Subject: Delivery drone for clinic supplies

Hello,

We carry medicines and samples between depots and hill clinics, and we want our own battery multirotor drone with a closed cargo box. We'd build 60 a year. It should be a mid-priced working machine: cost matters, but so does a crew's afternoon spent on repairs.

The load is one carton of up to 270 x 200 x 160 mm and 10 kg. Staff load it with the aircraft standing on the ground. At a clinic it must let the carton go from a low hover, since many sites have nowhere to land. The cargo must stay in if the release loses power. If a drop is called off, the aircraft must be able to land with the carton aboard.

We need half an hour in the air with the box empty, and at least 12 minutes with 10 kg. If one motor stops, the aircraft should still come down under power.

Ready to fly without cargo it may weigh 22 kg, so that two people can lift it. Our pads allow 2.3 m across the blade tips. In the van it stands upright in a bay 1.1 m wide and 700 mm high, so it has to pack down, and the crew should do that by hand without tools.

It will meet drizzle and road dust. Our depots have hex keys, spanners and a riveter, and no machine shop. They should be able to change a damaged arm, a leg or a motor controller, and swap batteries between flights.

Processes and suppliers are up to you. Please tell us plainly where the design falls short or still has to be tested.

Regards,
Head of flight operations

---

## What 10 kg asks of each rotor, leg and latch

The drawn pieces weigh about 20.5 kg and the leads an estimated 0.8 kg, 21.3 kg in all. I size for the 22 kg limit, so it takes off at 32 kg.

- **Hover:** 32 × 9.81 / 6 = 52 N a rotor, if there are six.
- **Full thrust:** 97 N a rotor, 1.85 times hover, for climbing and gusts.
- **Loaded landing:** taken as 3.5 g, so 32 × 9.81 × 3.5 / 4 = 275 N a leg.
- **Cargo floor:** 98 N in hover and 343 N in that landing, possibly all on one side.

## Three choices that set the layout

| Choice | Taken | Alternative | Why it loses |
|---|---|---|---|
| Rotors | six, 622 mm | four, about 900 mm, filling the 2.3 m circle | More disc area and less hover power, but three rotors cannot balance it after a failure |
| Folding | sideways, on vertical pins | downward, on horizontal pins | Every landing jolt would turn the arm about its pin, against the lock |
| Cargo exit | two leaves that part in the middle | one leaf across the box | It would hang about 110 mm below the skids and tip the carton sideways |

With six rotors, a failed one and its opposite can both idle. The other four carry 78 N each. Two turn each way, so torque balances, but independent yaw control is lost.

The motors sit 705 mm from the centre and from each neighbour. That leaves 83 mm between blade tips, and the tip circle is 2 × (705 + 311) = 2032 mm. Blades fold back along the arms.

The box hangs between splayed legs, with the batteries on its roof. They slide out to the rear after two straps and two plugs are undone.

## Arms that fold sideways

Each arm is a 35 mm aluminium tube to the fold and a 30 mm carbon tube beyond it. At the outer body bolt the moment is 97 × 0.57 = 55 N m. The bolt holes lie in the top and bottom of the tube and leave a section modulus of about 975 mm³, so the stress is 57 MPa. 6061-T6 yields at about 240 MPa. But the holes' edges see two to three times the 57 MPa, and gusts repeat it, so the tube's fatigue life must still be worked out.

The fold pin stands vertically, 27 mm beside the tube's axis. Neither lift nor a landing jolt can turn the arm about it. A hand-turned sleeve on an M45 × 2 thread wedges over a cone formed by both hinge halves. Together with the hinge's lug it carries the bending from lift, 97 × 0.382 = 37 N m, which needs a load test, also hot, since the acetal sleeve creeps. It must travel 20 mm, which is ten turns. Folded by 114°, each tube snaps into a spring clip on the next arm. The arms have to fold together, because each pod ends where its neighbour's tube was.

## A floor that holds without power

Each leaf hangs on a square bar and is driven both ways by a servo, a 40 mm crank and a link. Shut, the crank lies 4° past centre against a stop, so the cargo's weight holds it there.

With 10 kg on one leaf the link pulls down with 98 × 64.5 / 64 = 99 N. The cranks and links sit ahead of a bulkhead, away from the carton; the servo bodies project behind it, above the carton. The link acts 16.5 mm ahead of this plate, so a loaded landing puts 346 × 0.0165 = 5.7 N m into it at one servo. It is therefore 2 mm thick, while the box's panels are 1.2 mm.

The rear window measures 226 × 190 mm. Inside there are 322 mm between bulkhead and rear rims, 240 mm between the leaf screws, and 184 mm under the servos. The carton goes in level and is then lowered 25 mm onto the floor.

| Axis | Needs | Has |
|---|---|---|
| Rotor, hover | 1.4 N m | 1.5 N m rated |
| Rotor, full thrust | 2.7 N m | 3 N m peak |
| Floor leaf, opening under 10 kg | at most about 99 N × 40 mm = 4.0 N m | 4.5 N m peak |
| Arm fold | hand | sleeve, pin and cone |

The rotor torques are estimates until a thrust test. Each blade pulls 1.8 kN at full thrust; its nylon root must be worked out for strength and fatigue, then spin-tested. Thrust passes from the cap to the shaft head, a clip and its shim, the lower 6900 bearing, a spacer, the upper bearing's outer ring, the stator carrier and four screws in the pod. The leaves turn on 6 mm pins in plain bushes.

## Legs that land with the carton aboard

The legs are 20 × 1.5 mm tubes splayed by 20°. With a skid free to slide, 275 N acts 140 mm outboard of the box clamp: 39 N m, or 103 MPa, as long as the box braces the leg there. Without that bracing the leg would see up to 275 × 0.167 = 46 N m at its socket, or about 122 MPa. The printed sockets and their inserts have yet to be calculated for that. Cross bolts run fore and aft, so their holes lie near the neutral axis of this bending.

## Making sixty a year

Large plastic pieces don't repay moulds at this number. Some small ones that come six or twelve to an aircraft do.

| Pieces | Material | Process and what it asks |
|---|---|---|
| Body, nose, leg sockets, tees | PA12 | Powder printing; ways out for loose powder |
| Canopy | ASA | Vacuum forming; 5° draft on the skirt |
| Pods, covers, payload clamps | 6061-T6 | Milling; reach from few sides |
| Propeller hub | 7075-T6 | Milling |
| Hinge halves | 6061-T6 | Turning, then milling |
| Lock sleeve | Acetal | Turning, then fluting |
| Box panels, leaves, bulkhead | 5052-H32 | Laser cutting and bending; constant thickness |
| Legs, skids, inner arms | 6061-T6 | Sawn tube, drilled in jigs |
| Blades | PA6-GF30 | Injection moulding, two hands |
| Light lenses | PC | Injection moulding |

Carbon tubes, motor windings and magnets, speed controllers, bearings, servos, batteries, avionics, hinges and the latch are bought.

## Power and leads

Two 22.2 V, 25 Ah packs in series feed a board in the body's central well. Each arm has a plug and a 40 A fuse there. Its three leads run inside the tubes and cross the fold as one braided loom, with slack for folding. The release lead runs outside, from the nose to a plug above the box. The pack plugs are the only isolators. The main leads have no fuse, so the speed controllers must limit the flight current. They can't stop a short ahead of them, which could start a fire: each arm's fuse is there to cut it, so that a chafed loom costs only one rotor. The fuse has to carry about 30 A when another rotor has failed, and 43 A for seconds at full thrust. Tests must show whether the packs' protection boards cut a short in the main leads, and that an arm's fuse carries these loads, can break the packs' short-circuit current and blows before those boards stop all six rotors. If the boards don't cut a main short, each pack needs a main fuse, which the model lacks.

## Building it and getting back in

Motors, pods and arms are built aside. Each arm slides into the body and takes two sleeves and two bolts. Legs follow, then the box roof and sides, rear panel, bulkhead, leaves and front panel. Skids, avionics, canopy, propellers and batteries come last.

In service, an arm comes out with the batteries, canopy and belly cover off, after its two bolts, their sleeves, a power plug and a signal lead. The sleeves sit 0.01 mm tight in bores finished with a 6 mm reamer, so that an estimated 55 N on a hex key pushes them out; at 0.05 mm it would take five times that, and a hammer. One arm also carries the antenna mast, whose lead must be undone. Four screws open a pod to its controller. A leg comes out after its skid joint, box clamp and socket are undone, and on the front pair a plug holder too. Seven screws take off the box front and expose the cranks, links and servo screws.

## Check against the brief

| Target | Verdict |
|---|---|
| Carton 270 × 200 × 160 mm | Met; window 226 × 190 mm, drop opening about 244 mm wide |
| 10 kg, released in hover | Torque suffices on paper; to be tested |
| Stays shut without power | Met under the cargo's steady weight: with the crank 4° past centre on its stop, the link pulls 2.3 mm beyond the shaft. Jolts that unload the floor leave only the servo's friction; an unpowered shake test must show whether a latch is needed |
| Lands loaded | To be tested. The legs are sized for 3.5 g; drop tests must set the descent speed that stays within it |
| 30 min empty | Missed: 53 A × 0.5 h = 26.5 Ah, and the packs hold 25. With a fifth of the charge kept for landing it flies 20 Ah / 53 A = 23 min |
| 12 min with 10 kg | To be tested; 97 A × 0.2 h = 19.4 Ah, of the 20 Ah that leave a fifth in reserve |
| One motor stopped | To be tested; 78 N asks about 2.1 N m, above the continuous rating of 1.5 N m, so the motors' heating over a descent must be calculated first; yaw is given up |
| 22 kg | To be weighed; about 21.3 kg on paper, which leaves 0.7 kg |
| 2.3 m across the tips | Met; 2032 mm |
| Bay 1.1 m × 700 mm | Met; about 945 mm folded, 673 mm over the antenna |
| Packing by hand | Met without tools, but six sleeves need ten turns each |
| Drizzle and dust | To be tested; the floor has a 2 mm seam and gaps of 9 to 11 mm along its sides and rear. Sealing strips must be added there; until then cartons need a wrapper |
| Depot repair, battery swap | Met for legs, batteries and controllers (changed with their covers); arms to be tried, as a test must show how easily their sleeves push out and what play they leave. Repairs have yet to be timed |
| Mid price, 60 a year | Not costed; parts and work must be quoted for 60 a year before release |

Two more points stay open. On legs that only cleared the shut floor, open leaves would reach about 64 mm below the skids, and a leaf stuck open would leave no safe way down. The legs therefore stand 80 mm taller, which clears it by 80 − 64 = 16 mm on a flat pad; the drop tests must show that foam and legs give less. The height costs bending: 39 N m at the box clamp, where the shorter legs would see 275 × 0.111 = 31 N m. Unless a leaf is stuck, landing is allowed only when both servos report shut. In a loaded landing one servo shaft may carry about 350 N, and the bulkhead an estimated 150 MPa; both need a load test.

The flight time holds up the release. At the full 22 kg it draws about 53 × (22 / 21.3)^1.5 = 56 A, so half an hour with a fifth in reserve needs 28 / 0.8 = 35 Ah. Packs like the present ones would then weigh 2.1 kg more, and only 0.7 kg is left. Lighter cells, or about 1.4 kg saved elsewhere, must still be worked out; the model that follows has neither.

design.py (build123d, millimetres) builds the pieces and their assembly, and ends with product, the parts list, where each made piece names the folder of its shop programs. Its other words: bodies: what moves as one, the first standing still; joins: how the copies of a body hold; joints: a tree, each at 0 in the pose drawn; stops: copies that meet at the end of a range; loops: pins that close a linkage; cables: drawn only; order: each copy with the way it comes from, and how far; show: about six seconds of the product at work; carries: the load of its use; yearly: how many are made in a year; spec: the ratings, loads, sizes and flows of such a product; drives: what moves each axis; tools: tool points with their payload; balances: it walks, flies, swims or balances; tolerances: datums, sizes and fits that matter, by piece. Part 1 of 4:

FILE: design.py
"""Delivery hexacopter for 10 kg of cargo: folding arms, folding propellers, a box with a drop floor."""

import functools
from math import acos, atan2, cos, degrees, radians, sin, sqrt, tan

from build123d import *


# ---------------------------------------------------------------- main axes
ARM_Z = 560  # arm axes above the floor
ARM_ANGLES = (0, 60, 120, 180, 240, 300)  # the nose points to -y
FOLD_R, PIN_Y, FOLD_ANGLE = 323, 27, 114
MOTOR_R, PROP_R = 705, 311
HUB_ANGLES = (90, 0, 15, 270, 20, -15)
BLADE_FOLDS = ((90, -90), (0, 0), (0, 0), (90, -90), (0, 0), (0, 0))
MAST_ARM, MAST_R = 3, 200

# ---------------------------------------------------------------- screws
CLEAR = {3: 3.4, 4: 4.5}
PITCH = {2.5: 0.45, 3: 0.5, 4: 0.7, 5: 0.8}
TAPPING_PILOT = 2.4
INSERT_L = {3: 5, 4: 8}
CLINCH_HOLE = 4.2
RIVET_D, RIVET_HOLE, RIVET_GRIP = 4, 4.1, 4
WASHER_T, SEALING_WASHER_Z = 0.8, (-0.2, 1.3)  # its rubber is squeezed by 0.2

# ---------------------------------------------------------------- centre body (z from the arm axes)
BODY_R, FACE_W = 165, 64
SIDE_R = BODY_R * cos(radians(30)) + FACE_W / 2 * sin(radians(30))
BODY_TOP, BODY_STEP, BODY_BOTTOM, BELLY_INSET = 21, -28, -45, 8
WALL, RIB, RIM_W, FLOOR_T, WELL_WALL, KEEL_T = 2.5, 1.8, 6, 3, 4, 5
RIB_INSETS = (44, 66, 90)  # the rings pass between the bores of the nuts
WELL_R, CORNER_R, CORNER_D = 60, 73, 10
SOCKET_D, SOCKET_PLAY, SOCKET_RIB_Y, CABLE_BORE = 41, 0.3, 20.5, 29
ARM_BOLT_R, ARM_BOSS_D, NUT_BORE, POWDER_WAY = (85, 135), 13, 13, 10
# Each arm bolt draws the socket 0.2 a side onto the tube, and then clamps a metal sleeve that pins tube and nylon.
CRUSH_D, CRUSH_BORE, CRUSH_L, CRUSH_HOLE, CRUSH_SEAT = 6, 4.2, 2 * BODY_TOP - 0.4, 6.1, 5.99  # the seat is reamed, and a hex key pushes the sleeve out
POST_R, POST_D = 153, 9
GROMMET_Z, GROMMET_HOLE, ARCH_W, ARCH_R = -30.5, 15, 24, 118
OUTLET_X, OUTLET_HOLE = 105, 20
PLUG_SLOT, ANTENNA_HOLE, LEAD_HOLE = (8, 14), 11, 7.5  # each way passes the plug of its lead
TEETH, TOOTH_PITCH, TOOTH_SIZE = 9, 10, (4, 5, 11)  # ribs on the belly, fore and aft
COLLAR_D, COLLAR_L, COLLAR_RIBS = 54, 12, 36
SEAL_T, SEAL_SQUEEZE = 6, 0.3

# ---------------------------------------------------------------- canopy
CANOPY_FOOT = BODY_TOP + SEAL_T * (1 - SEAL_SQUEEZE)
LEDGE_Z, CANOPY_TOP, CANOPY_T = 41, 85, 2
CANOPY_DRAFT, CANOPY_SWEEP_R = 5, 280
POST_TOP = LEDGE_Z - CANOPY_T
SHOULDER_R, SHOULDER_TOP = 255, 80
SPINE_R, SPINE_X = 300, 48
CREASE_X, CREASE_W, CREASE_SHIFT = 89, 16, 9  # a rib grows out of each rear shoulder

# ---------------------------------------------------------------- nose and rear light (y from the body's face)
NOSE_W, NOSE_TOP, NOSE_STEP, NOSE_DEPTH, NOSE_CORNER = 101, 45, 6, 30, (13, 10)
CHIN_W, CHIN_BOTTOM, CHIN_DEPTH = 98, -28, 24
NOSE_PLATE_T = 1.5
LAMP_X, LAMP_Z, LAMP_D, LAMP_BODY_D = 34, 24, 18, 22
CAMERA_W, CAMERA_LENS_D = 22, 12
LAMP_LEDGE = (24, 2.5, 2.5)
NOSE_SCREW_Z = -8
NOSE_PLATE_SCREWS = ((-17, 14), (17, 14))
RADAR_AT, RADAR_SIZE = (-22, -12), (30, 24)
NOSE_SLOT_Z, NOSE_SLOT = 5, (76, 8)
NOSE_LEAD_AT = (44, 12.5)
REAR_Z, REAR_SIZE, REAR_DEPTH, REAR_SCREW_X = 2, (64, 30), 9, 25
STATUS_SIZE, STATUS_LEAD_X = (28, 20), 8

# ---------------------------------------------------------------- avionics and power, all
PLATE_SIZE, PLATE_T = (140, 84), 1.5
PAD_SIZE, PAD_T = (30, 46), 2
MODULE_X = 44
CONTROLLER_SIZE, PMU_SIZE, RECEIVER_SIZE = (48, 72, 22), (34, 54, 15), (34, 52, 13)
BOX_Y, BOX_EAR_X, RTK_SIZE, HUB_SIZE, BOX_EAR_T = 112, 36, (60, 50, 22), (60, 50, 15), 2.5
BELLY_R, BELLY_T, STANDOFF_L = 70, 1.5, 8
BOARD_T, PDB_D, PDB_HOLE_R, PDB_PLUG_R, PDB_PAD, PDB_TAP = 1.6, 108, 46, 34, (8, -6), (3, -48)
PDB_HOLE_ANGLES, PLATE_SCREW_ANGLES = (60, 120, 240, 300), (30, 150, 210, 330)
PDB_Z = BODY_BOTTOM - BELLY_T + STANDOFF_L
XT60_PITCH, XT60_H = 7.2, 24
FUSE_R, FUSE_SIZE = 42, (5.2, 19.2, 18)  # each stands outside its arm's plug
DIPOLE_SIZE, DIPOLE_ANGLES, DIPOLE_AT = (8, 40, 1), (150, 330), (22, -4)  # behind the nylon wall, between two arms

# ---------------------------------------------------------------- arm and fold (x from the pin)
INNER_D, INNER_WALL, INNER_FROM = 35, 1.5, 66
TUBE_D, TUBE_WALL = 30, 1.5
ROOT_END, ROOT_SEAT, ROOT_D, FOLD_BORE = -61, -17, 40, 27
ROOT_BORE, TIP_BORE, TIP_WAY = INNER_D + 0.25, TUBE_D + 0.2, 24  # both tubes are bonded
MOUTH_X, MOUTH_R, LOOM_D = 2, 8, 9.5  # the folded loom lies on a bell mouth
YOKE_X, YOKE_Y, YOKE_Z, YOKE_D = (-15, 11), (-25, 35), 25, 82
EAR_R, LUG_Z, LUG_R, LUG_CORNER_R, LUG_PLAY, LUG_FRONT = 8, 13, 7.5, 6, 0.1, 10.5
POCKET_X, POCKET_R = -13, 4.2
ROOT_RIVET_X = (-51, -26)
DOWEL_X, DOWEL_D, DOWEL_L = 75.5, 3, 6  # clocks the carbon tube
PIN_D = 6
LOCK_D, LOCK_PITCH, THREAD_FROM, LOCK_BORE = 45, 2, 31, 45.3
LAP_D, SLEEVE_FRONT = 48, YOKE_X[1] + 2  # the lap is a cone: the sleeve wedges on it, short of the yoke
LAP_END, LAP_PLAY, THREAD_END, TIP_D, TIP_END, TIP_SEAT = 29, 0.3, 46, 35, 80, 35
SLEEVE_D, SLEEVE_TAIL_D, SLEEVE_CONE, SLEEVE_END = 53, 40, (47, 57), 62
SLEEVE_THREAD_END, SLEEVE_BORE_END, SLEEVE_TRAVEL = 44, 48, 20
SLEEVE_BORE = TIP_D + 0.5
ORING_CORD, ORING_X, ORING_GROOVE_D = 1.5, (51, 53), 37.4  # brakes the sleeve, squeezed by a fifth
FLUTES, FLUTE_D, FLUTE_DEPTH, FLUTE_L = 24, 6, 0.9, 26
CLIP_SCREW_X, CLIP_SCREW_Z, CLIP_BASE_T, CLIP_W, CLIP_JAW_T, CLIP_HEEL = -4, 18, 4, 14, 0.8, (-18.5, 6)
CLIP_GRIP, CLIP_MOUTH, CLIP_THREAD = 112, 26, 10  # grips the tube this far from its motor
CLIP_POCKET_X, CLIP_POCKET, CLIP_POCKET_DEPTH = (-24, -31), (5, 5), 3

# ---------------------------------------------------------------- pod (from the motor's axis and the tube's)
POD_R, POD_TOP, POD_BOTTOM = 35, 14, -11
POD_END, NECK_END, TUBE_SEAT, NECK_D = -90, -40, -45, 35
FLANGE_Y, FLANGE_Z, NECK_FILLET = 23.5, 6, 6.2
SLIT_W, POD_BORE = 1.5, TUBE_D + 0.1  # the slit runs the whole length of the seat
POD_RIVET_X, POD_WINDOW_X, POD_WINDOW = -63, (-74, -52), (16, 6)
POD_SCREW_X, POD_SCREW_Y = (-82, -71), 20
POD_NOSE_Y, POD_BLEND_R, POD_WAY_D = 18, 20, 18
BAY_R, BAY_TOP, LOBE_R, LOBE_AT, BAY_FILLET = 32, 9.5, 4, (17.5, 25), 4.2
DECK_HOLE_D, PHASE_SLOT_X, PHASE_SLOT = 19.5, -25.5, (15, 6)
COVER_T, FIN_H, FIN_T, FIN_Y, COVER_BOSS, COVER_THREAD = 2, 2.5, 2, (9.4, 14.8, 20.2), (10, 5), 7.5
DRAIN_Y = 27
POD_FACE = POD_R + 0.5
ESC_SIZE, ESC_SOCKET_L = (42, 38, 10), 4
PHASE_SOCKET_X, PHASE_SOCKET_Y, BULLET_D = (-15, -3), (7.5, 12, 16.5), 4.4
POWER_SOCKET_AT, LIGHT_SOCKET_AT = (4.3, -3.7), (-12, -8.5)
LIGHT_Z, LIGHT_SIZE, LIGHT_SCREW_Y, LIGHT_WAY_D, LIGHT_LEAD_Y = -1, (36, 18), 14, 6, 1.5
LENS_FLANGE_T, LENS_SIZE, LENS_H, LENS_WALL = 2.5, (21, 16), 6, 1.8

# ---------------------------------------------------------------- motor, inside
CARRIER_D, CARRIER_FOOT, CARRIER_SCREW_R, TOWER_D, TOWER_TOP, LIP_D = 40, 12.5, 16.5, 27, 34.5, 19.5
BEARING_BORE, BEARING_D, BEARING_W, BEARING_Z = 10, 22, 6, (12.7, 27.5)  # 6900-2RS C3
JOURNAL_D, BEARING_SEAT = BEARING_BORE - 0.008, BEARING_D - 0.005  # the middles of g5 and K7: the shaft slides in, and a wave spring preloads
SPRING_GAP = 0.8
STATOR_D, STACK_Z, STACK_H, SLOTS, COIL_END = 62, 18.5, 18, 24, 2.5
BELL_D, BELL_BORE, BELL_Z, MAGNETS, MAGNET_BORE = 70, 67, (15, 39.5), 28, 62.8
CAP_FOOT, CAP_UNDER, CAP_TOP, CAP_PAD_D, SKIRT_BORE, CAP_BOSS_D = 37, 41, 43, 34, 63.5, 17
VENT_ANGLES, VENT_W, VENT_R = range(30, 360, 60), 16, 5
SHAFT_END, SHAFT_PRESS, SHAFT_HEAD_D, SHAFT_HEAD_H = 9.5, 0.03, 14, 1.5
CLIP_GROOVE_D, ECLIP_T, SHIM_T = 8, 1, 0.2
CARRIER_PILOT, TOWER_SEAT, SPACER_D, CAP_SPIGOT = CARRIER_D - 0.1, TOWER_D - 0.05, BEARING_D - 0.2, BELL_BORE - 0.06

# ---------------------------------------------------------------- propeller (z from the bell's top)
HUB_T, HUB_END, HUB_MIDDLE, HUB_CORNER_R, HUB_SCREW_R = 3.5, (36, 7), (19, 15), 6, 11
PIVOT_X, PIVOT_D, BRIDGE_T = 26, 8, 3
BRIDGE_SEAT, BRIDGE_PLAY = 1.2, 0.08  # the posts are held at both ends
PEG_D, PEG_Y = 4, 11.5
EYE_R, EYE_T, EYE_L, EYE_BORE, EYE_DRAFT = 10.5, 8, 15, 8.2, 1
BLADE_WASHER_D, BLADE_WASHER_T, WAVE_GAP, WAVE_PRELOAD = 20, 0.5, 0.7, 0.25
POST_H = WAVE_GAP + EYE_T + 2 * BLADE_WASHER_T
PEG_X, PEG_TOP, HUB_REGISTER = PIVOT_X - EYE_R - PEG_D / 2, HUB_T + EYE_T, SHAFT_HEAD_H + 0.2
NECK_L, NECK_T, NECK_TAPER = 11, 3, 4  # the eye runs out into the blade on a ramp
EYE_WALL, EYE_WEB = 2.6, 4.2  # the root is cored out
# Blades are paired to 0.1 g and each rotor is balanced when built; a blade pulls 0.9 kN in hover and 1.8 kN at full thrust.
BLADE_ROWS = (  # from the pivot: chord, thickness, pitch angle, sweep
    (12, 19, 4.4, 0, 0), (26, 26, 4.4, 6, 0), (42, 35, 4.4, 14, 0), (60, 44, 4.2, 16, 0), (85, 48, 3.8, 15.5, 0),
    (120, 46, 3.1, 13, 0), (160, 41, 2.5, 11, 0), (200, 35, 2.1, 9, 0), (240, 28, 1.8, 8, -1),
    (265, 22, 1.6, 7.5, -2), (278, 16, 1.4, 7, -3), (PROP_R - PIVOT_X, 9, 1.3, 7, -4))
CAMBER = 0.03

# ---------------------------------------------------------------- mast (z from the arm axis)
MAST_D, MAST_WALL, MAST_Z = 14, 1, (44, 90)
MAST_FOOT_D, MAST_FOOT_TOP, MAST_RING_D, MAST_RING_W, MAST_EAR_Z, MAST_LEAD_Z = 18, 58, 41, 18, -25, 30
SEAT_D, SEAT_Z, SEAT_T, SEAT_SOCKET = 45, 92, 2, (17, 10)
PUCK_D, PUCK_Z, PUCK_FOOT_D, PUCK_SCREW_X = 66, (103, 113), 31, 12

# ---------------------------------------------------------------- landing gear (u outward, w up the leg)
SKID_X, SKID_Z, SKID_L, SPLAY = 288.1, 16, 498, 20  # an open floor leaf clears the ground by 16
LEG_Y = 65
LEG_D, LEG_WALL, LEG_W = 20, 1.5, (12, 523)
FITTING_D, FITTING_PLAY, LEAD_IN = 27, 0.2, 0.8
FOAM_D, FOAM_L, FOAM_END, FOAM_BORE = 32, 130, 6, LEG_D - 0.6
TEE_L, TEE_H, TEE_BOLT_W, TEE_BOSS, TEE_BOLT_HOLE = 44, 46, 34, 14, 3.2
LEG_FLANGE_X, LEG_FLANGE_Y, LEG_FLANGE_T, LEG_SCREW_X, LEG_SCREW_Y = (-27, 15), 23, 5, (-20, 9), 18
LEG_SOCKET_L, LEG_EARS_W = 42, (-16, -34)
SOCKET_BOLT_W = -25  # cross bolts carry and clock each leg in its socket, and the clamp on it
EAR_U, PINCH_R, PINCH_W = 18.5, 5, 14
HOLDER_Z, HOLDER_H, HOLDER_EAR_U = 447, 12, 16.5
MAIN_PLUG, MAIN_PLUG_Y, MAIN_POLE = (25, 28, 13), LEG_Y + 6, 6  # QS8-S
CLAMP_Z, CLAMP_W, CLAMP_HALF, CLAMP_TOP, CLAMP_EARS_W, CLAMP_EAR_T = 402, 25, 13, 17, (-10, 10), 16
CLAMP_INNER_X, CLAMP_SCREW_X, CLAMP_THREAD = 126, 133, 10.5

# ---------------------------------------------------------------- cargo box
BOX_W, BOX_D, BOX_BOTTOM, BOX_TOP = 290, 365, 122, 377
SHEET, BEND_R = 1.2, 1.2
ROOF_Z, ROOF_SCREW_Y = BOX_TOP - SHEET, 145  # the roof lies under the sides' flanges
BEND = SHEET + BEND_R
LIP, LIP_X, LIP_Z = 22, 121, (BOX_BOTTOM, 353)  # the sides' lips run down to the foot, and stiffen the walls at the floor's pivots
PANEL_SCREW_X, PANEL_SCREW_Z, PANEL_TOP_SCREW_Z = 132, (175, 250, 335), 364
SILL, SILL_T, SILL_L, SILL_SCREW_X, SILL_SCREW_Z = 12, 3, 234, (-110, 0, 110), 135
BEAM, BEAM_T, BEAM_L, HANGER_HOLE = 20, 2, 282, 5.5
BOX_LEAD_AT, BOX_LEAD_HOLE, BOX_PLUG_D, BOX_PLUG_Z = (CLAMP_SCREW_X, -95), 8, 7, (390, 416)
WINDOW_X, WINDOW_Z, WINDOW_R, HATCH_LAP, REAR_FLANGE = 113, (158, 348), 3, 5, 12
LATCH_AT, LATCH_D, LATCH_FLATS, LATCH_L, CAM_REACH, CAM_T = (-95, sum(WINDOW_Z) / 2), 14, 12, 6.4, 26, 2
HINGE_X, HINGE_Z, HINGE_L, HINGE_LEAF, HINGE_T, HINGE_HOLE_Z = 120, (210, 295), 36, 19, 1.5, 10
HINGE_LIFT = 3.75  # its axis above the rear panel

# ---------------------------------------------------------------- drop floor (x and z of its right half), all
# Two leaves part in the middle. A servo drives each both ways; shut, its crank lies past centre on a stop, and the cargo holds it there.
DOOR_AXIS, DOOR_FLOOR, DOOR_Y, DOOR_GAP, DOOR_OPEN = (129, 146), 133, 170, 2, 85
DOOR_EAR_R, DOOR_CORNER, FENCE_Y, FENCE_SCREW_Y = 11, 0.6, 138, (-115, 0, 115)
BAR, BAR_PLAY, BAR_PIN_D, BAR_PIN_L, BAR_PIN_SEAT = 12, 0.2, 6, 20, 12.5
BUSH_D, BUSH_L, BUSH_FLANGE, BUSH_PLAY = 8, 7, (12, 1), 0.3
PIVOT_BLOCK, PIVOT_SCREW_Z, PIVOT_THREAD = (25, 6, 26), (137, 155), 9
SERVO_AT, CRANK, CRANK_W, CRANK_T, PAST_CENTRE = (35, 327), 40, 10, 3, 4
SERVO_SIZE, SERVO_OFFSET, SERVO_HOLES, SERVO_TAB_T, SERVO_FACE = (40, 20, 38), 10, (48, 10), 2.5, 10.5  # standard servo
STOP_R, STOP_D, STOP_L = 25, 8, 14  # it meets the crank, and the link passes over its end
LINK_X, LINK_W, LINK_T, LINK_PLAY = 65, 13, 3, 0.5
LINK_BUSH_D, LINK_BUSH_BORE, LINK_BUSH_PLAY, LINK_BUSH_FLANGE = 6, 3.1, 0.2, (10, 1)
BULKHEAD_Y = SERVO_FACE + 1 + CRANK_T - DOOR_Y  # its front face; it keeps the cargo off the links
BULKHEAD_Z, BULKHEAD_NOTCH, BULKHEAD_FLANGE, BULKHEAD_SCREW_Y = (135, 372), (117, 158), 20, -166
BULKHEAD_T, BULKHEAD_BEND_R = 2, 2  # it carries the servos, and through their links the cargo
BULKHEAD_FLANGE_Z = (164, LIP_Z[1])  # its flanges end above the pivot blocks

# ---------------------------------------------------------------- packs
TRAY_SIZE, TRAY_T, TRAY_LIFT, TRAY_BOLT_X = (178, 216), 2.5, 5, 80
GRIP_T, PACK_SIZE, PACK_GAP = 1.5, (66, 207, 94), 2
STRAP_Y, STRAP_W, STRAP_T = 35, 25, 1.5
TRAY_Z = ROOF_Z + TRAY_LIFT
PACK_Z = TRAY_Z + TRAY_T + GRIP_T
PACK_X = (PACK_SIZE[0] + PACK_GAP) / 2
BALANCE_AT, BALANCE_SIZE = (113, 100, 418), (9, 8, 42)

X, Y, Z = Vector(1, 0, 0), Vector(0, 1, 0), Vector(0, 0, 1)
STANDING = (Align.CENTER, Align.CENTER, Align.MIN)
SIDES = (-1, 1)


# ================================================================ features
def polar(r, angle, z=0):
    return Vector(r * cos(radians(angle)), r * sin(radians(angle)), z)


def lifted(points, z):
    return [Vector(p) + Z * z for p in points]


def post(points, along, d, height, mode=Mode.ADD):
    """Round bosses that start at the points."""
    with Locations(*[Plane(Vector(p), z_dir=along) for p in points]):
        Cylinder(d / 2, height, align=STANDING, mode=mode)


def hole(points, along, d, depth):
    post(points, along, d, depth, Mode.SUBTRACT)


def tapped(points, along, d, depth):
    """A blind thread, drilled three pitches deeper."""
    hole(points, along, d, depth)
    hole(points, along, d - PITCH[d], depth + 3 * PITCH[d])


def block(xs, ys, zs, mode=Mode.ADD):
    with Locations([(sum(xs) / 2, sum(ys) / 2, sum(zs) / 2)]):
        Box(abs(xs[1] - xs[0]), abs(ys[1] - ys[0]), abs(zs[1] - zs[0]), mode=mode)


def both(size):
    return (-size, size)


def level(z):
    return Plane.XY.offset(z)


def across(y):
    """The x-z plane at y; it extrudes toward -y."""
    return Plane.XZ.offset(-y)


def outline(plane, points, radius=0):
    with BuildSketch(plane) as sketch:
        Polygon(*points, align=None)
        if radius:
            fillet(sketch.vertices(), radius)
    return sketch.sketch


def rounded(plane, size, radius, at=(0, 0)):
    with BuildSketch(plane) as sketch:
        with Locations(at):
            RectangleRounded(size[0], size[1], radius)
    return sketch.sketch


def ring(plane, outer, inner):
    with BuildSketch(plane) as sketch:
        Circle(outer / 2)
        Circle(inner / 2, mode=Mode.SUBTRACT)
    return sketch.sketch


def hexagon(plane, flats):
    with BuildSketch(plane) as sketch:
        RegularPolygon(flats / 2, 6, major_radius=False)
    return sketch.sketch


def about_z(points):
    """A half section from (diameter, z) pairs."""
    return outline(Plane.XZ, [(d / 2, z) for d, z in points])


def about_x(points):
    """A half section from (diameter, x) pairs."""
    return outline(Plane.XY, [(x, d / 2) for d, x in points])


def flange(start, out, up, length, height, sheet=SHEET, radius=BEND_R):
    """A right-angle bend and its leg on a sheet's edge. start: the edge's end on the outer face; it runs along out x up."""
    outer = sheet + radius
    with BuildSketch(Plane(Vector(start), x_dir=out, z_dir=out.cross(up))) as bend:
        with Locations((0, outer)):
            Circle(outer)
            Circle(radius, mode=Mode.SUBTRACT)
        Rectangle(outer, outer, align=Align.MIN, mode=Mode.INTERSECT)
        with Locations((radius, outer)):
            Rectangle(sheet, height - outer, align=Align.MIN)
    extrude(bend.sketch, length, dir=out.cross(up))


def lead_in(points, along, d):
    """A chamfer at the mouth of a bore."""
    with Locations(*[Plane(Vector(p), z_dir=along) for p in points]):
        Cone(d / 2 + LEAD_IN, d / 2, LEAD_IN, align=STANDING, mode=Mode.SUBTRACT)


def lap_d(x):
    """The cone of the lap."""
    return LAP_D - (LAP_D - LOCK_D) * (x - YOKE_X[1]) / (LAP_END - YOKE_X[1])


def leg_w(z):
    return (z - SKID_Z) / cos(radians(SPLAY))


def leg_x(z):
    return SKID_X - (z - SKID_Z) * tan(radians(SPLAY))


def on_leg(x, z, origin_z):
    """A point of the right side in the frame of the leg (u, w) at that height."""
    point = Vector(x - leg_x(origin_z), z - origin_z).rotate(Axis.Z, -SPLAY)
    return point.X, point.Y


def stowed(from_motor):
    """Where a point on the tube of the arm before lies when folded, seen from this arm's pin."""
    swung = Vector(MOTOR_R - FOLD_R - from_motor, -PIN_Y).rotate(Axis.Z, FOLD_ANGLE)
    return (swung + Vector(FOLD_R, PIN_Y)).rotate(Axis.Z, -60) - Vector(FOLD_R, 0)


# ================================================================ hole patterns
CORNER_ANGLES = [a + 30 for a in ARM_ANGLES]
BELLY_SCREWS = [polar(CORNER_R, a) for a in CORNER_ANGLES]
PLATE_SCREWS = [polar(CORNER_R, a) for a in PLATE_SCREW_ANGLES]
PDB_HOLES = [polar(PDB_HOLE_R, a) for a in PDB_HOLE_ANGLES]
CANOPY_SCREWS = [polar(POST_R, a) for a in ARM_ANGLES]
ARM_BOLTS = [polar(r, a) for a in ARM_ANGLES for r in ARM_BOLT_R]
MODULE_SCREWS = [Vector(i * BOX_EAR_X, j * BOX_Y) for j in SIDES for i in SIDES]
LEG_TOP_X = leg_x(ARM_Z + BODY_BOTTOM)
LEG_SCREWS = [Vector(x, j * LEG_SCREW_Y) for x in LEG_SCREW_X for j in SIDES]
LEG_SPOTS = [(1, -1), (1, 1), (-1, 1), (-1, -1)]
LEG_INSERTS = [Vector(i * (LEG_TOP_X + p.X), j * LEG_Y + p.Y) for i, j in LEG_SPOTS for p in LEG_SCREWS]
POD_SCREWS = [Vector(x, j * POD_SCREW_Y) for x in POD_SCREW_X for j in SIDES]
COVER_SCREWS = [Vector(i * LOBE_AT[0], j * LOBE_AT[1]) for i in SIDES for j in SIDES]
COVER_DRAINS = [Vector(0, j * DRAIN_Y) for j in SIDES]
CARRIER_SCREWS = [polar(CARRIER_SCREW_R, a) for a in (45, 135, 225, 315)]
HUB_SCREWS = [polar(HUB_SCREW_R, a) for a in (45, 135, 225, 315)]
BLADE_PIVOTS = [Vector(i * PIVOT_X, 0) for i in SIDES]
HUB_POSTS = BLADE_PIVOTS + [Vector()]
HUB_PEGS = [Vector(i * PEG_X, j * PEG_Y) for i in SIDES for j in SIDES]
PANEL_SCREWS = [(0, PANEL_TOP_SCREW_Z)] + [(i * PANEL_SCREW_X, z) for i in SIDES for z in PANEL_SCREW_Z]
SILL_SCREWS = [(x, SILL_SCREW_Z) for x in SILL_SCREW_X]
FRAME_HINGE_SCREWS = [(PANEL_SCREW_X, z + k * HINGE_HOLE_Z) for z in HINGE_Z for k in SIDES]
HATCH_HINGE_SCREWS = [(2 * HINGE_X - x, z) for x, z in FRAME_HINGE_SCREWS]
TRAY_BOLTS = [Vector(i * TRAY_BOLT_X, j * LEG_Y) for i, j in LEG_SPOTS]
HANGER_SCREWS = [Vector(i * CLAMP_SCREW_X, j * LEG_Y) for i, j in LEG_SPOTS]
ROOF_SCREWS = [Vector(i * CLAMP_SCREW_X, j * ROOF_SCREW_Y) for i, j in LEG_SPOTS]
WALL_X = BOX_W / 2 - SHEET
BULKHEAD_X = WALL_X - BULKHEAD_T - BULKHEAD_BEND_R
LIP_Y = BOX_D / 2 - SHEET
PIVOT_BLOCK_Y = DOOR_Y + BUSH_PLAY + BUSH_FLANGE[1] + PIVOT_BLOCK[1] / 2
PIVOT_SCREWS = [(j * PIVOT_BLOCK_Y, z) for j in SIDES for z in PIVOT_SCREW_Z]
BULKHEAD_SCREWS = [(BULKHEAD_SCREW_Y, z) for z in PANEL_SCREW_Z]
FENCE_X = DOOR_AXIS[0] - BAR / 2
SERVO_SCREWS = [Vector(SERVO_OFFSET + i * SERVO_HOLES[0] / 2, j * SERVO_HOLES[1] / 2) for i in SIDES for j in SIDES]
SHAFT, LINK_FOOT = Vector(*SERVO_AT), Vector(LINK_X, DOOR_AXIS[1])
CRANK_SHUT = degrees(atan2((SHAFT - LINK_FOOT).Y, (SHAFT - LINK_FOOT).X)) + PAST_CENTRE
CRANK_PIN = SHAFT + polar(CRANK, CRANK_SHUT)
CRANK_STOP = SHAFT + Vector(STOP_R, (CRANK_W + STOP_D) / 2).rotate(Axis.Z, CRANK_SHUT)
LINK_L = (CRANK_PIN - LINK_FOOT).length
OPEN_SPAN = Vector(*DOOR_AXIS) - polar(DOOR_AXIS[0] - LINK_X, DOOR_OPEN) - SHAFT
CRANK_SWING = CRANK_SHUT - degrees(atan2(OPEN_SPAN.Y, OPEN_SPAN.X) + acos((OPEN_SPAN.length**2 + CRANK**2 - LINK_L**2) / (2 * OPEN_SPAN.length * CRANK)))
BEAM_HOLES = {d: [Vector(i * x, BEAM / 2 + 1) for i in SIDES] for d, x in ((CLEAR[4], TRAY_BOLT_X), (HANGER_HOLE, CLAMP_SCREW_X))}
RIVET_SIDES = (Z, Y, -Y)
LEG_TOP_W = leg_w(ARM_Z + BODY_BOTTOM)
LEG_HOLES_W = (TEE_BOLT_W, leg_w(CLAMP_Z), LEG_TOP_W + SOCKET_BOLT_W)
CLIP_SCREWS = [Vector(CLIP_SCREW_X, YOKE_Y[0], k * CLIP_SCREW_Z) for k in SIDES]
LIGHT_SCREWS = [Vector(POD_FACE, j * LIGHT_SCREW_Y, LIGHT_Z) for j in SIDES]
FLUTE_SPOTS = [Vector(SLEEVE_FRONT, (SLEEVE_D + FLUTE_D) / 2 - FLUTE_DEPTH).rotate(Axis.X, 360 / FLUTES * (k + 0.5)) for k in range(FLUTES)]
LUG_TANGENT = polar(sqrt(PIN_Y**2 - LUG_R**2), 180 - degrees(acos(LUG_R / PIN_Y)))
ANTENNA_WAY = polar(SIDE_R, 210, 8) + polar(-30, 300)


# ================================================================ body and covers
def body_plan(z, inset=0, radius=0):
    corners = [Vector(BODY_R - inset, j * (FACE_W / 2 - inset * tan(radians(15)))).rotate(Axis.Z, a) for a in ARM_ANGLES for j in SIDES]
    return outline(level(z), [(p.X, p.Y) for p in corners], radius)


def body_hull(inset, bottom, top):
    with BuildPart() as hull:
        loft([body_plan(bottom, inset + BELLY_INSET), body_plan(BODY_STEP, inset), body_plan(top, inset)], ruled=True)
    return hull.part


def body_ribs():
    """A web of rings and spokes, with a wall on each side of every socket."""
    with BuildSketch() as spokes:
        with PolarLocations(WELL_R, 6, 30):
            Rectangle(BODY_R - WELL_R, RIB, align=(Align.MIN, Align.CENTER))
        with PolarLocations(WELL_R, 6), Locations(*[(0, j * SOCKET_RIB_Y) for j in SIDES]):
            Rectangle(BODY_R - WELL_R, RIB, align=(Align.MIN, Align.CENTER))
        with Locations(*BELLY_SCREWS, *MODULE_SCREWS):
            Circle(CORNER_D / 2)
    with BuildSketch(level(BODY_BOTTOM)) as ribs:
        for inset in RIB_INSETS:
            add(body_plan(0, inset))
            add(body_plan(0, inset + RIB), mode=Mode.SUBTRACT)
        RegularPolygon(WELL_R + WELL_WALL, 6, major_radius=False, rotation=30)
        add(spokes.sketch)
        RegularPolygon(WELL_R, 6, major_radius=False, rotation=30, mode=Mode.SUBTRACT)
    return ribs.sketch


def body_cells():
    """The rooms between skin, ribs, sockets and bosses."""
    with BuildPart() as cells:
        add(body_hull(WALL, BODY_BOTTOM + FLOOR_T, BODY_TOP - WALL))
        extrude(body_plan(BODY_TOP - WALL, RIM_W), WALL)
        with BuildSketch(level(BODY_BOTTOM)):  # the floor is the arms' tension side: only the well goes through it
            RegularPolygon(WELL_R + 1, 6, major_radius=False, rotation=30)
        extrude(amount=FLOOR_T)
        block((WELL_R + 1, BODY_R), both(SOCKET_RIB_Y), (BODY_BOTTOM, BODY_BOTTOM + KEEL_T), Mode.SUBTRACT)  # thicker round the two outlets
        block((-WELL_R - 1, -BODY_R), both(SOCKET_RIB_Y), (BODY_BOTTOM, BODY_BOTTOM + KEEL_T), Mode.SUBTRACT)
        hole([p - Z * BODY_TOP for p in ARM_BOLTS], Z, ARM_BOSS_D, 2 * BODY_TOP)
        with Locations(*[Plane(polar(WELL_R + 1, a), z_dir=polar(1, a)) for a in ARM_ANGLES]):
            Cylinder(SOCKET_D / 2, BODY_R - WELL_R, align=STANDING, mode=Mode.SUBTRACT)
        hole([p + Z * BODY_BOTTOM for p in LEG_INSERTS], Z, 11, 12)
        hole([(0, -SIDE_R, NOSE_SCREW_Z)], Y, 9, 10)
        hole([(i * REAR_SCREW_X, SIDE_R, REAR_Z) for i in SIDES], -Y, 9, 9)
        hole([p + Z * (BODY_TOP - 6) for p in CANOPY_SCREWS], Z, POST_D, 6)
        extrude(body_ribs(), BODY_TOP - BODY_BOTTOM, mode=Mode.SUBTRACT, clean=False)
    return cells.part


def body_bores():
    """Sockets, bolt holes, seats of the inserts and ways of the cables."""
    bore = INNER_D + SOCKET_PLAY
    with BuildPart() as bores:
        for a in ARM_ANGLES:
            socket = about_x([(0, WELL_R - 1), (CABLE_BORE, WELL_R - 1), (CABLE_BORE, INNER_FROM), (bore, INNER_FROM), (bore, BODY_R - 1), (bore + 4, BODY_R + 1), (0, BODY_R + 1)])
            revolve(socket.rotate(Axis.Z, a), Axis((0, 0, 0), polar(1, a)))
            post([polar(WELL_R + WELL_WALL + 1, a, BODY_STEP)], polar(1, a), POWDER_WAY, BODY_R - RIB_INSETS[0] - WELL_R - WELL_WALL)  # lets out powder and water
        post([p + Z * BODY_BOTTOM for p in ARM_BOLTS], Z, NUT_BORE, -BODY_BOTTOM - BODY_TOP)  # room for nut and spanner
        post([p + Z * BODY_BOTTOM for p in ARM_BOLTS], Z, CRUSH_SEAT, BODY_TOP - BODY_BOTTOM)
        for i in SIDES:  # ways for the main leads
            block((i * (WELL_R + WELL_WALL), i * ARCH_R), both(ARCH_W / 2), (BODY_BOTTOM + KEEL_T, -BODY_TOP))
            post([(i * OUTLET_X, 0, BODY_BOTTOM)], Z, OUTLET_HOLE, KEEL_T)
            post([(i * (WELL_R - 1), 0, GROMMET_Z)], X * i, GROMMET_HOLE, WELL_WALL + 2)
        post([p + Z * BODY_BOTTOM for p in LEG_INSERTS], Z, 5, INSERT_L[4] + 2)
        post([p + Z * BODY_BOTTOM for p in BELLY_SCREWS], Z, 4, INSERT_L[3] + 3)
        post([p + Z * BODY_TOP for p in PLATE_SCREWS + MODULE_SCREWS] + [p + Z * POST_TOP for p in CANOPY_SCREWS], -Z, 4, INSERT_L[3] + 3)
        post([(0, -SIDE_R, NOSE_SCREW_Z)], Y, 4, INSERT_L[3] + 3)
        post([(i * REAR_SCREW_X, SIDE_R, REAR_Z) for i in SIDES], -Y, 4, INSERT_L[3] + 2)
        post([(x, -SIDE_R, z) for x, z in NOSE_PLATE_SCREWS], Y, 6, WALL + 1)  # two screw heads clock the nose
        post([(NOSE_LEAD_AT[0], -SIDE_R, NOSE_LEAD_AT[1])], Y, LEAD_HOLE, WALL + 1)
        extrude(rounded(across(-SIDE_R), NOSE_SLOT, 2.5, (0, NOSE_SLOT_Z)), -WALL - 1)
        extrude(rounded(across(-SIDE_R), PLUG_SLOT, 2, RADAR_AT), -WALL - 1)
        extrude(rounded(across(SIDE_R), PLUG_SLOT, 2, (STATUS_LEAD_X, REAR_Z)), WALL + 1)
        post([ANTENNA_WAY], polar(-1, 210), ANTENNA_HOLE, WALL + 1)
    return bores.part


def make_centre_body():
    cells, bores = body_cells(), body_bores()
    with BuildPart() as part:
        add(body_hull(0, BODY_BOTTOM, BODY_TOP))
        post([p + Z * BODY_TOP for p in CANOPY_SCREWS], Z, POST_D, POST_TOP - BODY_TOP)
        with Locations((0, 0, BODY_BOTTOM)), GridLocations(TOOTH_PITCH, 2 * (SIDE_R - BELLY_INSET + 2), TEETH, 2):
            Box(*TOOTH_SIZE, align=STANDING)
        add(bores, mode=Mode.SUBTRACT)
        add(cells, mode=Mode.SUBTRACT, clean=False)
    return part.part


def make_canopy_seal():
    with BuildPart() as part:
        with BuildSketch():
            add(body_plan(0, 0, 6))
            add(body_plan(0, RIM_W, 3), mode=Mode.SUBTRACT)
        extrude(amount=SEAL_T)
    return part.part


def canopy_form(wall, foot):
    """The canopy's outer form, or with a wall its inner one: a twelve-sided skirt, two creased shoulders and a raised spine."""
    with BuildSketch(Plane.XZ) as crown:
        with Locations((0, CANOPY_TOP - SPINE_R)):
            Circle(SPINE_R - wall)
        flank = SPINE_X - 1.4 * wall
        Polygon((-flank - 60, CANOPY_TOP - 70), (flank + 60, CANOPY_TOP - 70), (flank - 20, CANOPY_TOP + 10), (20 - flank, CANOPY_TOP + 10), align=None, mode=Mode.INTERSECT)
        with Locations((0, SHOULDER_TOP - SHOULDER_R)):
            Circle(SHOULDER_R - wall)
        with Locations((0, LEDGE_Z - 6)):
            Rectangle(2 * BODY_R, CANOPY_TOP, align=(Align.CENTER, Align.MIN), mode=Mode.INTERSECT)
    with BuildSketch(Plane.XZ) as creases:
        with Locations(*[(i * CREASE_X, LEDGE_Z) for i in SIDES]):
            Trapezoid(CREASE_W + 26 - 2.3 * wall, 29, 60, align=(Align.CENTER, Align.MIN))
        with Locations((0, SHOULDER_TOP - SHOULDER_R)):
            Circle(SHOULDER_R - wall - 0.5, mode=Mode.INTERSECT)
        fillet(creases.vertices().group_by(Axis.Y)[-1], 4 - wall)
    sweep_axis = Axis((0, 0, CANOPY_TOP - CANOPY_SWEEP_R), X)
    inset = lambda z: 0.5 + wall + (z - CANOPY_FOOT) * tan(radians(CANOPY_DRAFT))
    with BuildPart() as form:
        revolve(crown.sketch.rotate(sweep_axis, -36), sweep_axis, 72)
        revolve(Pos(0, CREASE_SHIFT) * creases.sketch.rotate(sweep_axis, -36), sweep_axis.located(Pos(0, CREASE_SHIFT)), 38)
        split(bisect_by=level(LEDGE_Z - wall - 1))
    with BuildPart() as skirt:
        extrude(body_plan(foot, inset(foot), 14 - inset(foot)), LEDGE_Z - wall - foot, taper=CANOPY_DRAFT)
        fillet(skirt.edges().group_by(Axis.Z)[-1], 5 - wall)
        add(form.part)
    return skirt.part


def make_canopy():
    with BuildPart() as part:
        add(canopy_form(0, CANOPY_FOOT))
        add(canopy_form(CANOPY_T, CANOPY_FOOT - 1), mode=Mode.SUBTRACT)
        hole([p + Z * (LEDGE_Z + 1) for p in CANOPY_SCREWS], -Z, CLEAR[4], CANOPY_T + 2)
    return part.part


def nose_face(y, inset=0, chin=True):
    w, c, top = NOSE_W / 2 - inset, CHIN_W / 2 - inset, NOSE_TOP - inset
    dx, dz = NOSE_CORNER[0] - inset / 2, NOSE_CORNER[1] - inset / 2
    half = [(w - dx, top), (w, top - dz), (w, NOSE_STEP + inset)]
    if chin:
        half += [(c, NOSE_STEP + inset - 6), (c, CHIN_BOTTOM + inset)]
    return outline(across(y), half + [(-x, z) for x, z in reversed(half)], 4 - inset)


def make_nose():
    back, lamps = -NOSE_PLATE_T, [Vector(i * LAMP_X, 0, LAMP_Z) for i in SIDES]
    with BuildPart() as part:
        extrude(nose_face(back), CHIN_DEPTH + back)
        extrude(nose_face(back, chin=False), NOSE_DEPTH + back)
        chamfer(part.faces().sort_by(Axis.Y)[0].edges(), 1)
        with Locations(*[(i * LAMP_X, -NOSE_DEPTH, NOSE_STEP + LAMP_LEDGE[2] / 2) for i in SIDES]):
            Box(LAMP_LEDGE[0], 2 * LAMP_LEDGE[1], LAMP_LEDGE[2])
        extrude(nose_face(back, WALL), CHIN_DEPTH + back - WALL, mode=Mode.SUBTRACT)
        extrude(nose_face(back, WALL, chin=False), NOSE_DEPTH + back - WALL, mode=Mode.SUBTRACT)
        inside, chin = WALL - NOSE_DEPTH, WALL - CHIN_DEPTH
        post([p + Y * inside for p in lamps], Y, LAMP_BODY_D + 4, 6)  # guides of lamps, camera and radar
        hole([p + Y * inside for p in lamps], Y, LAMP_BODY_D + 0.4, 6)
        for y, at, (w, h) in ((inside, (0, LAMP_Z), (CAMERA_W, CAMERA_W)), (chin, RADAR_AT, RADAR_SIZE)):
            extrude(rounded(across(y), (w + 4, h + 4), 3, at), -6)
            extrude(rounded(across(y), (w + 0.4, h + 0.4), 1.5, at), -6, mode=Mode.SUBTRACT)
        post([(0, back, NOSE_SCREW_Z)], -Y, 9, back - chin)
        post([(x, back, z) for x, z in NOSE_PLATE_SCREWS], -Y, 7, back - inside)
        hole([(x, back, z) for x, z in NOSE_PLATE_SCREWS], -Y, TAPPING_PILOT, 11)
        hole([(0, 0, NOSE_SCREW_Z)], -Y, CLEAR[3], CHIN_DEPTH)
        hole([p + Y * inside for p in lamps], -Y, LAMP_D + 0.4, WALL)
        hole([(0, inside, LAMP_Z)], -Y, CAMERA_LENS_D + 0.4, WALL)
        extrude(rounded(across(-NOSE_DEPTH), (34, 28), 3, (0, LAMP_Z)), -0.8, mode=Mode.SUBTRACT)
        hole([(NOSE_LEAD_AT[0], -NOSE_DEPTH, NOSE_LEAD_AT[1])], Y, LEAD_HOLE, WALL + 7)
    return part.part


def make_nose_plate():
    with BuildPart() as part:
        with BuildSketch():
            add(Plane.XZ.to_local_coords(nose_face(0)))
            with Locations(*NOSE_PLATE_SCREWS, (0, NOSE_SCREW_Z)):
                Circle(CLEAR[3] / 2, mode=Mode.SUBTRACT)
            with Locations(RADAR_AT):
                RectangleRounded(*PLUG_SLOT, 2, mode=Mode.SUBTRACT)
            with Locations(NOSE_LEAD_AT):
                Circle(LEAD_HOLE / 2, mode=Mode.SUBTRACT)
            with Locations((0, NOSE_SLOT_Z)):
                SlotOverall(*NOSE_SLOT, mode=Mode.SUBTRACT)
        extrude(amount=NOSE_PLATE_T)
    return part.part


def make_rear_cover():
    with BuildPart() as part:
        extrude(rounded(Plane.XY, REAR_SIZE, 6), 3)
        extrude(rounded(level(3), (STATUS_SIZE[0] + 11, REAR_SIZE[1]), 6), REAR_DEPTH - 3, taper=20)
        extrude(rounded(Plane.XY, [v + 0.4 for v in STATUS_SIZE], 2), REAR_DEPTH - 2, mode=Mode.SUBTRACT)
        extrude(rounded(Plane.XY, [v - 3.6 for v in STATUS_SIZE], 2), REAR_DEPTH, mode=Mode.SUBTRACT)
        hole([(i * REAR_SCREW_X, 0, 0) for i in SIDES], Z, CLEAR[3], 3)
    return part.part


def make_belly_cover():
    with BuildPart() as part:
        with BuildSketch() as plate:
            RegularPolygon(BELLY_R, 6, major_radius=False, rotation=30)
            fillet(plate.vertices(), 8)
            with Locations(*BELLY_SCREWS):
                Circle(CLEAR[3] / 2, mode=Mode.SUBTRACT)
            with Locations(*PDB_HOLES):
                Circle(CLINCH_HOLE / 2, mode=Mode.SUBTRACT)
            Circle(1.5, mode=Mode.SUBTRACT)  # drain
        extrude(amount=BELLY_T)
    return part.part


def make_avionics_plate():
    with BuildPart() as part:
        with BuildSketch():
            RectangleRounded(*PLATE_SIZE, 6)
            with Locations(*PLATE_SCREWS):
                Circle(CLEAR[3] / 2, mode=Mode.SUBTRACT)
        extrude(amount=PLATE_T)
    return part.part


def make_module_pad():
    with BuildPart() as part:
        extrude(rounded(Plane.XY, PAD_SIZE, 3), PAD_T)
    return part.part


def make_distribution_board():
    with BuildPart() as part:
        Cylinder(PDB_D / 2, BOARD_T, align=STANDING)
        hole(PDB_HOLES, Z, 3.2, BOARD_T)
        hole([polar(PDB_PLUG_R, a) + polar(j * XT60_PITCH / 2, a + 90) for a in CORNER_ANGLES for j in SIDES], Z, 4.5, BOARD_T)
        hole([Vector(*PDB_PAD) * i for i in SIDES], Z, 4.4, BOARD_T)
    return part.part


# ================================================================ arm and fold
def make_inner_arm():
    with BuildPart() as part:
        extrude(ring(Plane.YZ.offset(INNER_FROM), INNER_D, INNER_D - 2 * INNER_WALL), FOLD_R + ROOT_SEAT - INNER_FROM)
        hole([(r, 0, INNER_D) for r in ARM_BOLT_R], -Z, CRUSH_HOLE, 2 * INNER_D)
        for side in RIVET_SIDES:
            hole([X * (FOLD_R + x) for x in ROOT_RIVET_X], side, RIVET_HOLE, INNER_D)
    return part.part


def make_crush_sleeve():
    with BuildPart() as part:
        extrude(ring(Plane.XY, CRUSH_D, CRUSH_BORE), CRUSH_L / 2, both=True)
    return part.part


def make_root_collar():
    bore = INNER_D - 1
    with BuildPart() as part:
        revolve(about_z([(bore, 0), (bore + 6, 0), (bore + 6.6, COLLAR_L - 3), (COLLAR_D - 7.6, COLLAR_L - 3), (COLLAR_D - 7, 0), (COLLAR_D, 0),
                         (COLLAR_D, COLLAR_L - 2), (COLLAR_D - 4, COLLAR_L), (bore, COLLAR_L)]), Axis.Z)
        hole([polar(COLLAR_D / 2 + 0.4, 360 / COLLAR_RIBS * (k + 0.5)) for k in range(COLLAR_RIBS)], Z, 2.6, COLLAR_L)
    return part.part


def yoke_section():
    with BuildSketch() as section:
        Polygon((YOKE_Y[0], -YOKE_Z), (YOKE_Y[1], -YOKE_Z), (YOKE_Y[1], YOKE_Z), (YOKE_Y[0], YOKE_Z), align=None)
        fillet(section.vertices().group_by(Axis.X)[0], 3)
        Circle(YOKE_D / 2, mode=Mode.INTERSECT)
    return section.sketch


def ear_plan():
    with BuildSketch() as plan:
        Polygon((YOKE_X[0], YOKE_Y[0]), (YOKE_X[1], YOKE_Y[0]), (YOKE_X[1], YOKE_Y[1]), (YOKE_X[0], YOKE_Y[1]), align=None)
        fillet(plan.vertices().group_by(Axis.Y)[-1], EAR_R)
    return plan.sketch


def lug_pocket():
    return rounded(across(0), (40, 2 * (LUG_Z + LUG_PLAY)), POCKET_R, (POCKET_X + 20, 0))


def make_hinge_root():
    with BuildPart() as part:
        extrude(Plane.YZ.offset(YOKE_X[0]) * yoke_section(), YOKE_X[1] - YOKE_X[0])
        extrude(ear_plan(), YOKE_Z, both=True, mode=Mode.INTERSECT)
        revolve(about_x([(0, ROOT_END), (ROOT_D - 1, ROOT_END), (ROOT_D, ROOT_END + 0.5), (ROOT_D, YOKE_X[0]), (0, YOKE_X[0])]), Axis.X)
        revolve(about_x([(0, YOKE_X[1]), (LAP_D, YOKE_X[1]), (lap_d(LAP_END - 1), LAP_END - 1), (LOCK_D - 2, LAP_END), (0, LAP_END)]), Axis.X)
        revolve(about_x([(0, ROOT_END), (ROOT_BORE + 1, ROOT_END), (ROOT_BORE, ROOT_END + 0.5), (ROOT_BORE, ROOT_SEAT), (FOLD_BORE, ROOT_SEAT),
                         (FOLD_BORE, LAP_END), (0, LAP_END)]), Axis.X, mode=Mode.SUBTRACT)
        block((YOKE_X[1], LAP_END), (0, YOKE_Y[1]), both(YOKE_Z), Mode.SUBTRACT)  # the lap
        extrude(lug_pocket(), -YOKE_Y[1], mode=Mode.SUBTRACT)
        hole([(0, PIN_Y, YOKE_Z)], -Z, PIN_D, 2 * YOKE_Z)
        for side in RIVET_SIDES:
            hole([X * x for x in ROOT_RIVET_X], side, RIVET_HOLE, ROOT_D)
        tapped(CLIP_SCREWS, Y, 4, CLIP_THREAD)
    return part.part


def lug_plan():
    with BuildSketch() as hull:
        with BuildLine():
            top = ThreePointArc(LUG_TANGENT, (-LUG_R, PIN_Y), (0, PIN_Y + LUG_R))
            Polyline(top @ 1, (LUG_FRONT, PIN_Y + LUG_R), (LUG_FRONT, 0), (0, 0), LUG_TANGENT)
        make_face()
        fillet(hull.vertices().group_by(Axis.X)[-1].sort_by(Axis.Y)[-1], LUG_CORNER_R)
    return hull.sketch

def make_hinge_tip():
    shoulder = YOKE_X[1] + LAP_PLAY
    with BuildPart() as part:
        revolve(about_x([(0, LUG_FRONT), (lap_d(LUG_FRONT), LUG_FRONT), (LOCK_D, LAP_END), (LOCK_D, THREAD_END - 1.5), (LOCK_D - 3, THREAD_END),
                         (TIP_D, THREAD_END), (TIP_D, TIP_END - 1), (TIP_D - 2, TIP_END), (0, TIP_END)]), Axis.X)
        for k in SIDES:
            block((0, shoulder), both(LOCK_D), (k * LUG_Z, k * LOCK_D), Mode.SUBTRACT)
        extrude(lug_plan(), LUG_Z, both=True)
        revolve(about_x([(0, -LUG_R), (TIP_WAY, -LUG_R), (TIP_WAY, TIP_SEAT), (TIP_BORE, TIP_SEAT), (TIP_BORE, TIP_END - 0.5),
                         (TIP_BORE + 1, TIP_END), (0, TIP_END)]), Axis.X, mode=Mode.SUBTRACT)
        with BuildSketch() as mouth:
            with Locations((MOUTH_X, 0)):
                Rectangle(MOUTH_X + LUG_R, TIP_WAY / 2 + MOUTH_R, align=(Align.MAX, Align.MIN))
            with Locations((MOUTH_X, TIP_WAY / 2 + MOUTH_R)):
                Circle(MOUTH_R, mode=Mode.SUBTRACT)
        revolve(mouth.sketch, Axis.X, mode=Mode.SUBTRACT)
        block((-LUG_R, LAP_END + LAP_PLAY), (-LOCK_D, 0), both(LOCK_D), Mode.SUBTRACT)  # the lap
        hole([(0, PIN_Y, LUG_Z)], -Z, PIN_D, 2 * LUG_Z)
        hole([X * DOWEL_X], Y, DOWEL_D, TIP_D)
    return part.part


SLEEVE_SEAT = [(lap_d(SLEEVE_FRONT) + 0.8, SLEEVE_FRONT), (lap_d(SLEEVE_FRONT + 0.5), SLEEVE_FRONT + 0.5), (lap_d(LAP_END - 2), LAP_END - 2), (LOCK_BORE, THREAD_FROM)]


def make_lock_sleeve():
    front = SLEEVE_FRONT
    with BuildPart() as part:
        revolve(about_x([(SLEEVE_D - 1, front), (SLEEVE_D, front + 0.5), (SLEEVE_D, SLEEVE_CONE[0]), (SLEEVE_TAIL_D, SLEEVE_CONE[1]),
                         (SLEEVE_TAIL_D, SLEEVE_END - 0.5), (SLEEVE_TAIL_D - 1, SLEEVE_END), (SLEEVE_BORE, SLEEVE_END), (SLEEVE_BORE, SLEEVE_BORE_END),
                         (LOCK_D + 0.5, SLEEVE_BORE_END), (LOCK_D + 0.5, SLEEVE_THREAD_END), (LOCK_D, SLEEVE_THREAD_END), (LOCK_D, THREAD_FROM),
                         *reversed(SLEEVE_SEAT)]), Axis.X)
        hole([X * ORING_X[0]], X, ORING_GROOVE_D, ORING_X[1] - ORING_X[0])
        hole(FLUTE_SPOTS, X, FLUTE_D, FLUTE_L)
    return part.part


FORK = Plane(stowed(CLIP_GRIP), x_dir=polar(1, FOLD_ANGLE - 150), z_dir=polar(1, FOLD_ANGLE - 240))  # across the folded tube


def make_clip_bracket():
    face, (heel, half) = YOKE_Y[0], CLIP_HEEL
    with BuildPart() as part:
        with BuildSketch(FORK):
            Polygon((-62, -11), (heel + 1.5, -half - 2.2), (heel + 1.5, half + 2.2), (-62, 11), align=None)
            with Locations((heel, 0)):
                Rectangle(4, 2 * half + 0.4, align=(Align.MIN, Align.CENTER), mode=Mode.SUBTRACT)
        extrude(amount=CLIP_W / 2, both=True)
        for k in SIDES:  # pockets between ribs
            with BuildSketch(FORK.offset(k * CLIP_W / 2)), Locations(*[(x, j * (CLIP_POCKET[1] / 2 + 1)) for x in CLIP_POCKET_X for j in SIDES]):
                RectangleRounded(*CLIP_POCKET, 1)
            extrude(amount=-k * CLIP_POCKET_DEPTH, mode=Mode.SUBTRACT)
        split(bisect_by=across(face))
        extrude(rounded(across(face), (YOKE_X[1] - YOKE_X[0], 2 * YOKE_Z - 2), 4, (sum(YOKE_X) / 2, 0)), CLIP_BASE_T)
        hole(CLIP_SCREWS, -Y, CLEAR[4], CLIP_BASE_T)
        hole([FORK.from_local_coords((heel, 0))], -FORK.x_dir, TAPPING_PILOT, 11)
    return part.part


# ================================================================ pod and motor
def pod_plan():
    with BuildSketch() as plan:
        Circle(POD_R)
        Polygon((POD_END, -FLANGE_Y), (0, -FLANGE_Y), (0, FLANGE_Y), (POD_END, FLANGE_Y), align=None)
        Polygon((0, -POD_NOSE_Y), (POD_FACE, -POD_NOSE_Y), (POD_FACE, POD_NOSE_Y), (0, POD_NOSE_Y), align=None)
        fillet(plan.vertices().filter_by(lambda v: POD_END < v.X < 0), POD_BLEND_R)
        fillet(plan.vertices().filter_by(lambda v: 0 < v.X < POD_R), 7)
    return plan.sketch


def neck_section():
    with BuildSketch() as section:
        Circle(NECK_D / 2)
        Rectangle(2 * FLANGE_Y, 2 * FLANGE_Z)
        fillet(section.vertices().filter_by(lambda v: abs(v.X) < NECK_D / 2), NECK_FILLET)
    return section.sketch


def bay_plan():
    with BuildSketch() as plan:
        Circle(BAY_R)
        with Locations(*COVER_SCREWS):
            Circle(LOBE_R, mode=Mode.SUBTRACT)
        fillet(plan.vertices().filter_by(lambda v: abs(v.Y) > 1), BAY_FILLET)
    return plan.sketch


def make_pod():
    with BuildPart() as part:
        extrude(level(POD_BOTTOM) * pod_plan(), POD_TOP - POD_BOTTOM)
        split(bisect_by=Plane.YZ.offset(NECK_END))
        extrude(Plane.YZ.offset(POD_END) * neck_section(), NECK_END - POD_END)
        revolve(about_x([(0, POD_END), (POD_BORE + 1, POD_END), (POD_BORE, POD_END + 0.5), (POD_BORE, TUBE_SEAT), (POD_WAY_D, TUBE_SEAT),
                         (POD_WAY_D, -BAY_R + 4), (0, -BAY_R + 4)]), Axis.X, mode=Mode.SUBTRACT)
        extrude(level(POD_BOTTOM) * bay_plan(), BAY_TOP - POD_BOTTOM, mode=Mode.SUBTRACT)
        hole([(0, 0, CARRIER_FOOT)], Z, CARRIER_D, POD_TOP)
        hole([(0, 0, 0)], Z, DECK_HOLE_D, POD_TOP)
        hole(CARRIER_SCREWS, Z, CLEAR[3], POD_TOP)
        with BuildSketch(Plane.XY):
            with Locations((PHASE_SLOT_X, 0)):
                SlotOverall(*PHASE_SLOT, rotation=90)
        extrude(amount=POD_TOP, mode=Mode.SUBTRACT)
        tapped([p + Z * POD_BOTTOM for p in COVER_SCREWS], Z, 3, COVER_THREAD)
        hole([p + Z * FLANGE_Z for p in POD_SCREWS], Z, 6, NECK_D)
        hole(POD_SCREWS, Z, CLEAR[3], FLANGE_Z)
        hole(POD_SCREWS, -Z, 3, NECK_D)
        block((POD_END, TUBE_SEAT), both(POD_R), both(SLIT_W / 2), Mode.SUBTRACT)
        hole([X * POD_RIVET_X], Z, RIVET_HOLE, NECK_D)
        with BuildSketch(), Locations(*[(x, 0) for x in POD_WINDOW_X]):
            SlotOverall(*POD_WINDOW, rotation=90)
        extrude(amount=NECK_D, mode=Mode.SUBTRACT)
        hole([(POD_FACE, 0, LIGHT_Z)], -X, LIGHT_WAY_D, 8)
        hole(LIGHT_SCREWS, -X, 3, 10)
    return part.part


def cover_fins():
    with BuildSketch() as fins:
        for y in FIN_Y:
            with Locations((0, y), (0, -y)):
                SlotOverall(2 * sqrt((POD_R - 2) ** 2 - y**2), FIN_T)
    return fins.sketch


def make_pod_cover():
    with BuildPart() as part:
        Cylinder(POD_R, COVER_T, align=STANDING)
        extrude(level(COVER_T) * cover_fins(), FIN_H)
        post([(0, 0, COVER_T)], Z, *COVER_BOSS)
        hole(COVER_SCREWS + COVER_DRAINS, Z, CLEAR[3], COVER_T)
    return part.part


def make_light_board():
    with BuildPart() as part:
        extrude(rounded(Plane.XY, LIGHT_SIZE, 3), BOARD_T)
        hole([(i * LIGHT_SCREW_Y, 0, 0) for i in SIDES], Z, 3.2, BOARD_T)
    return part.part
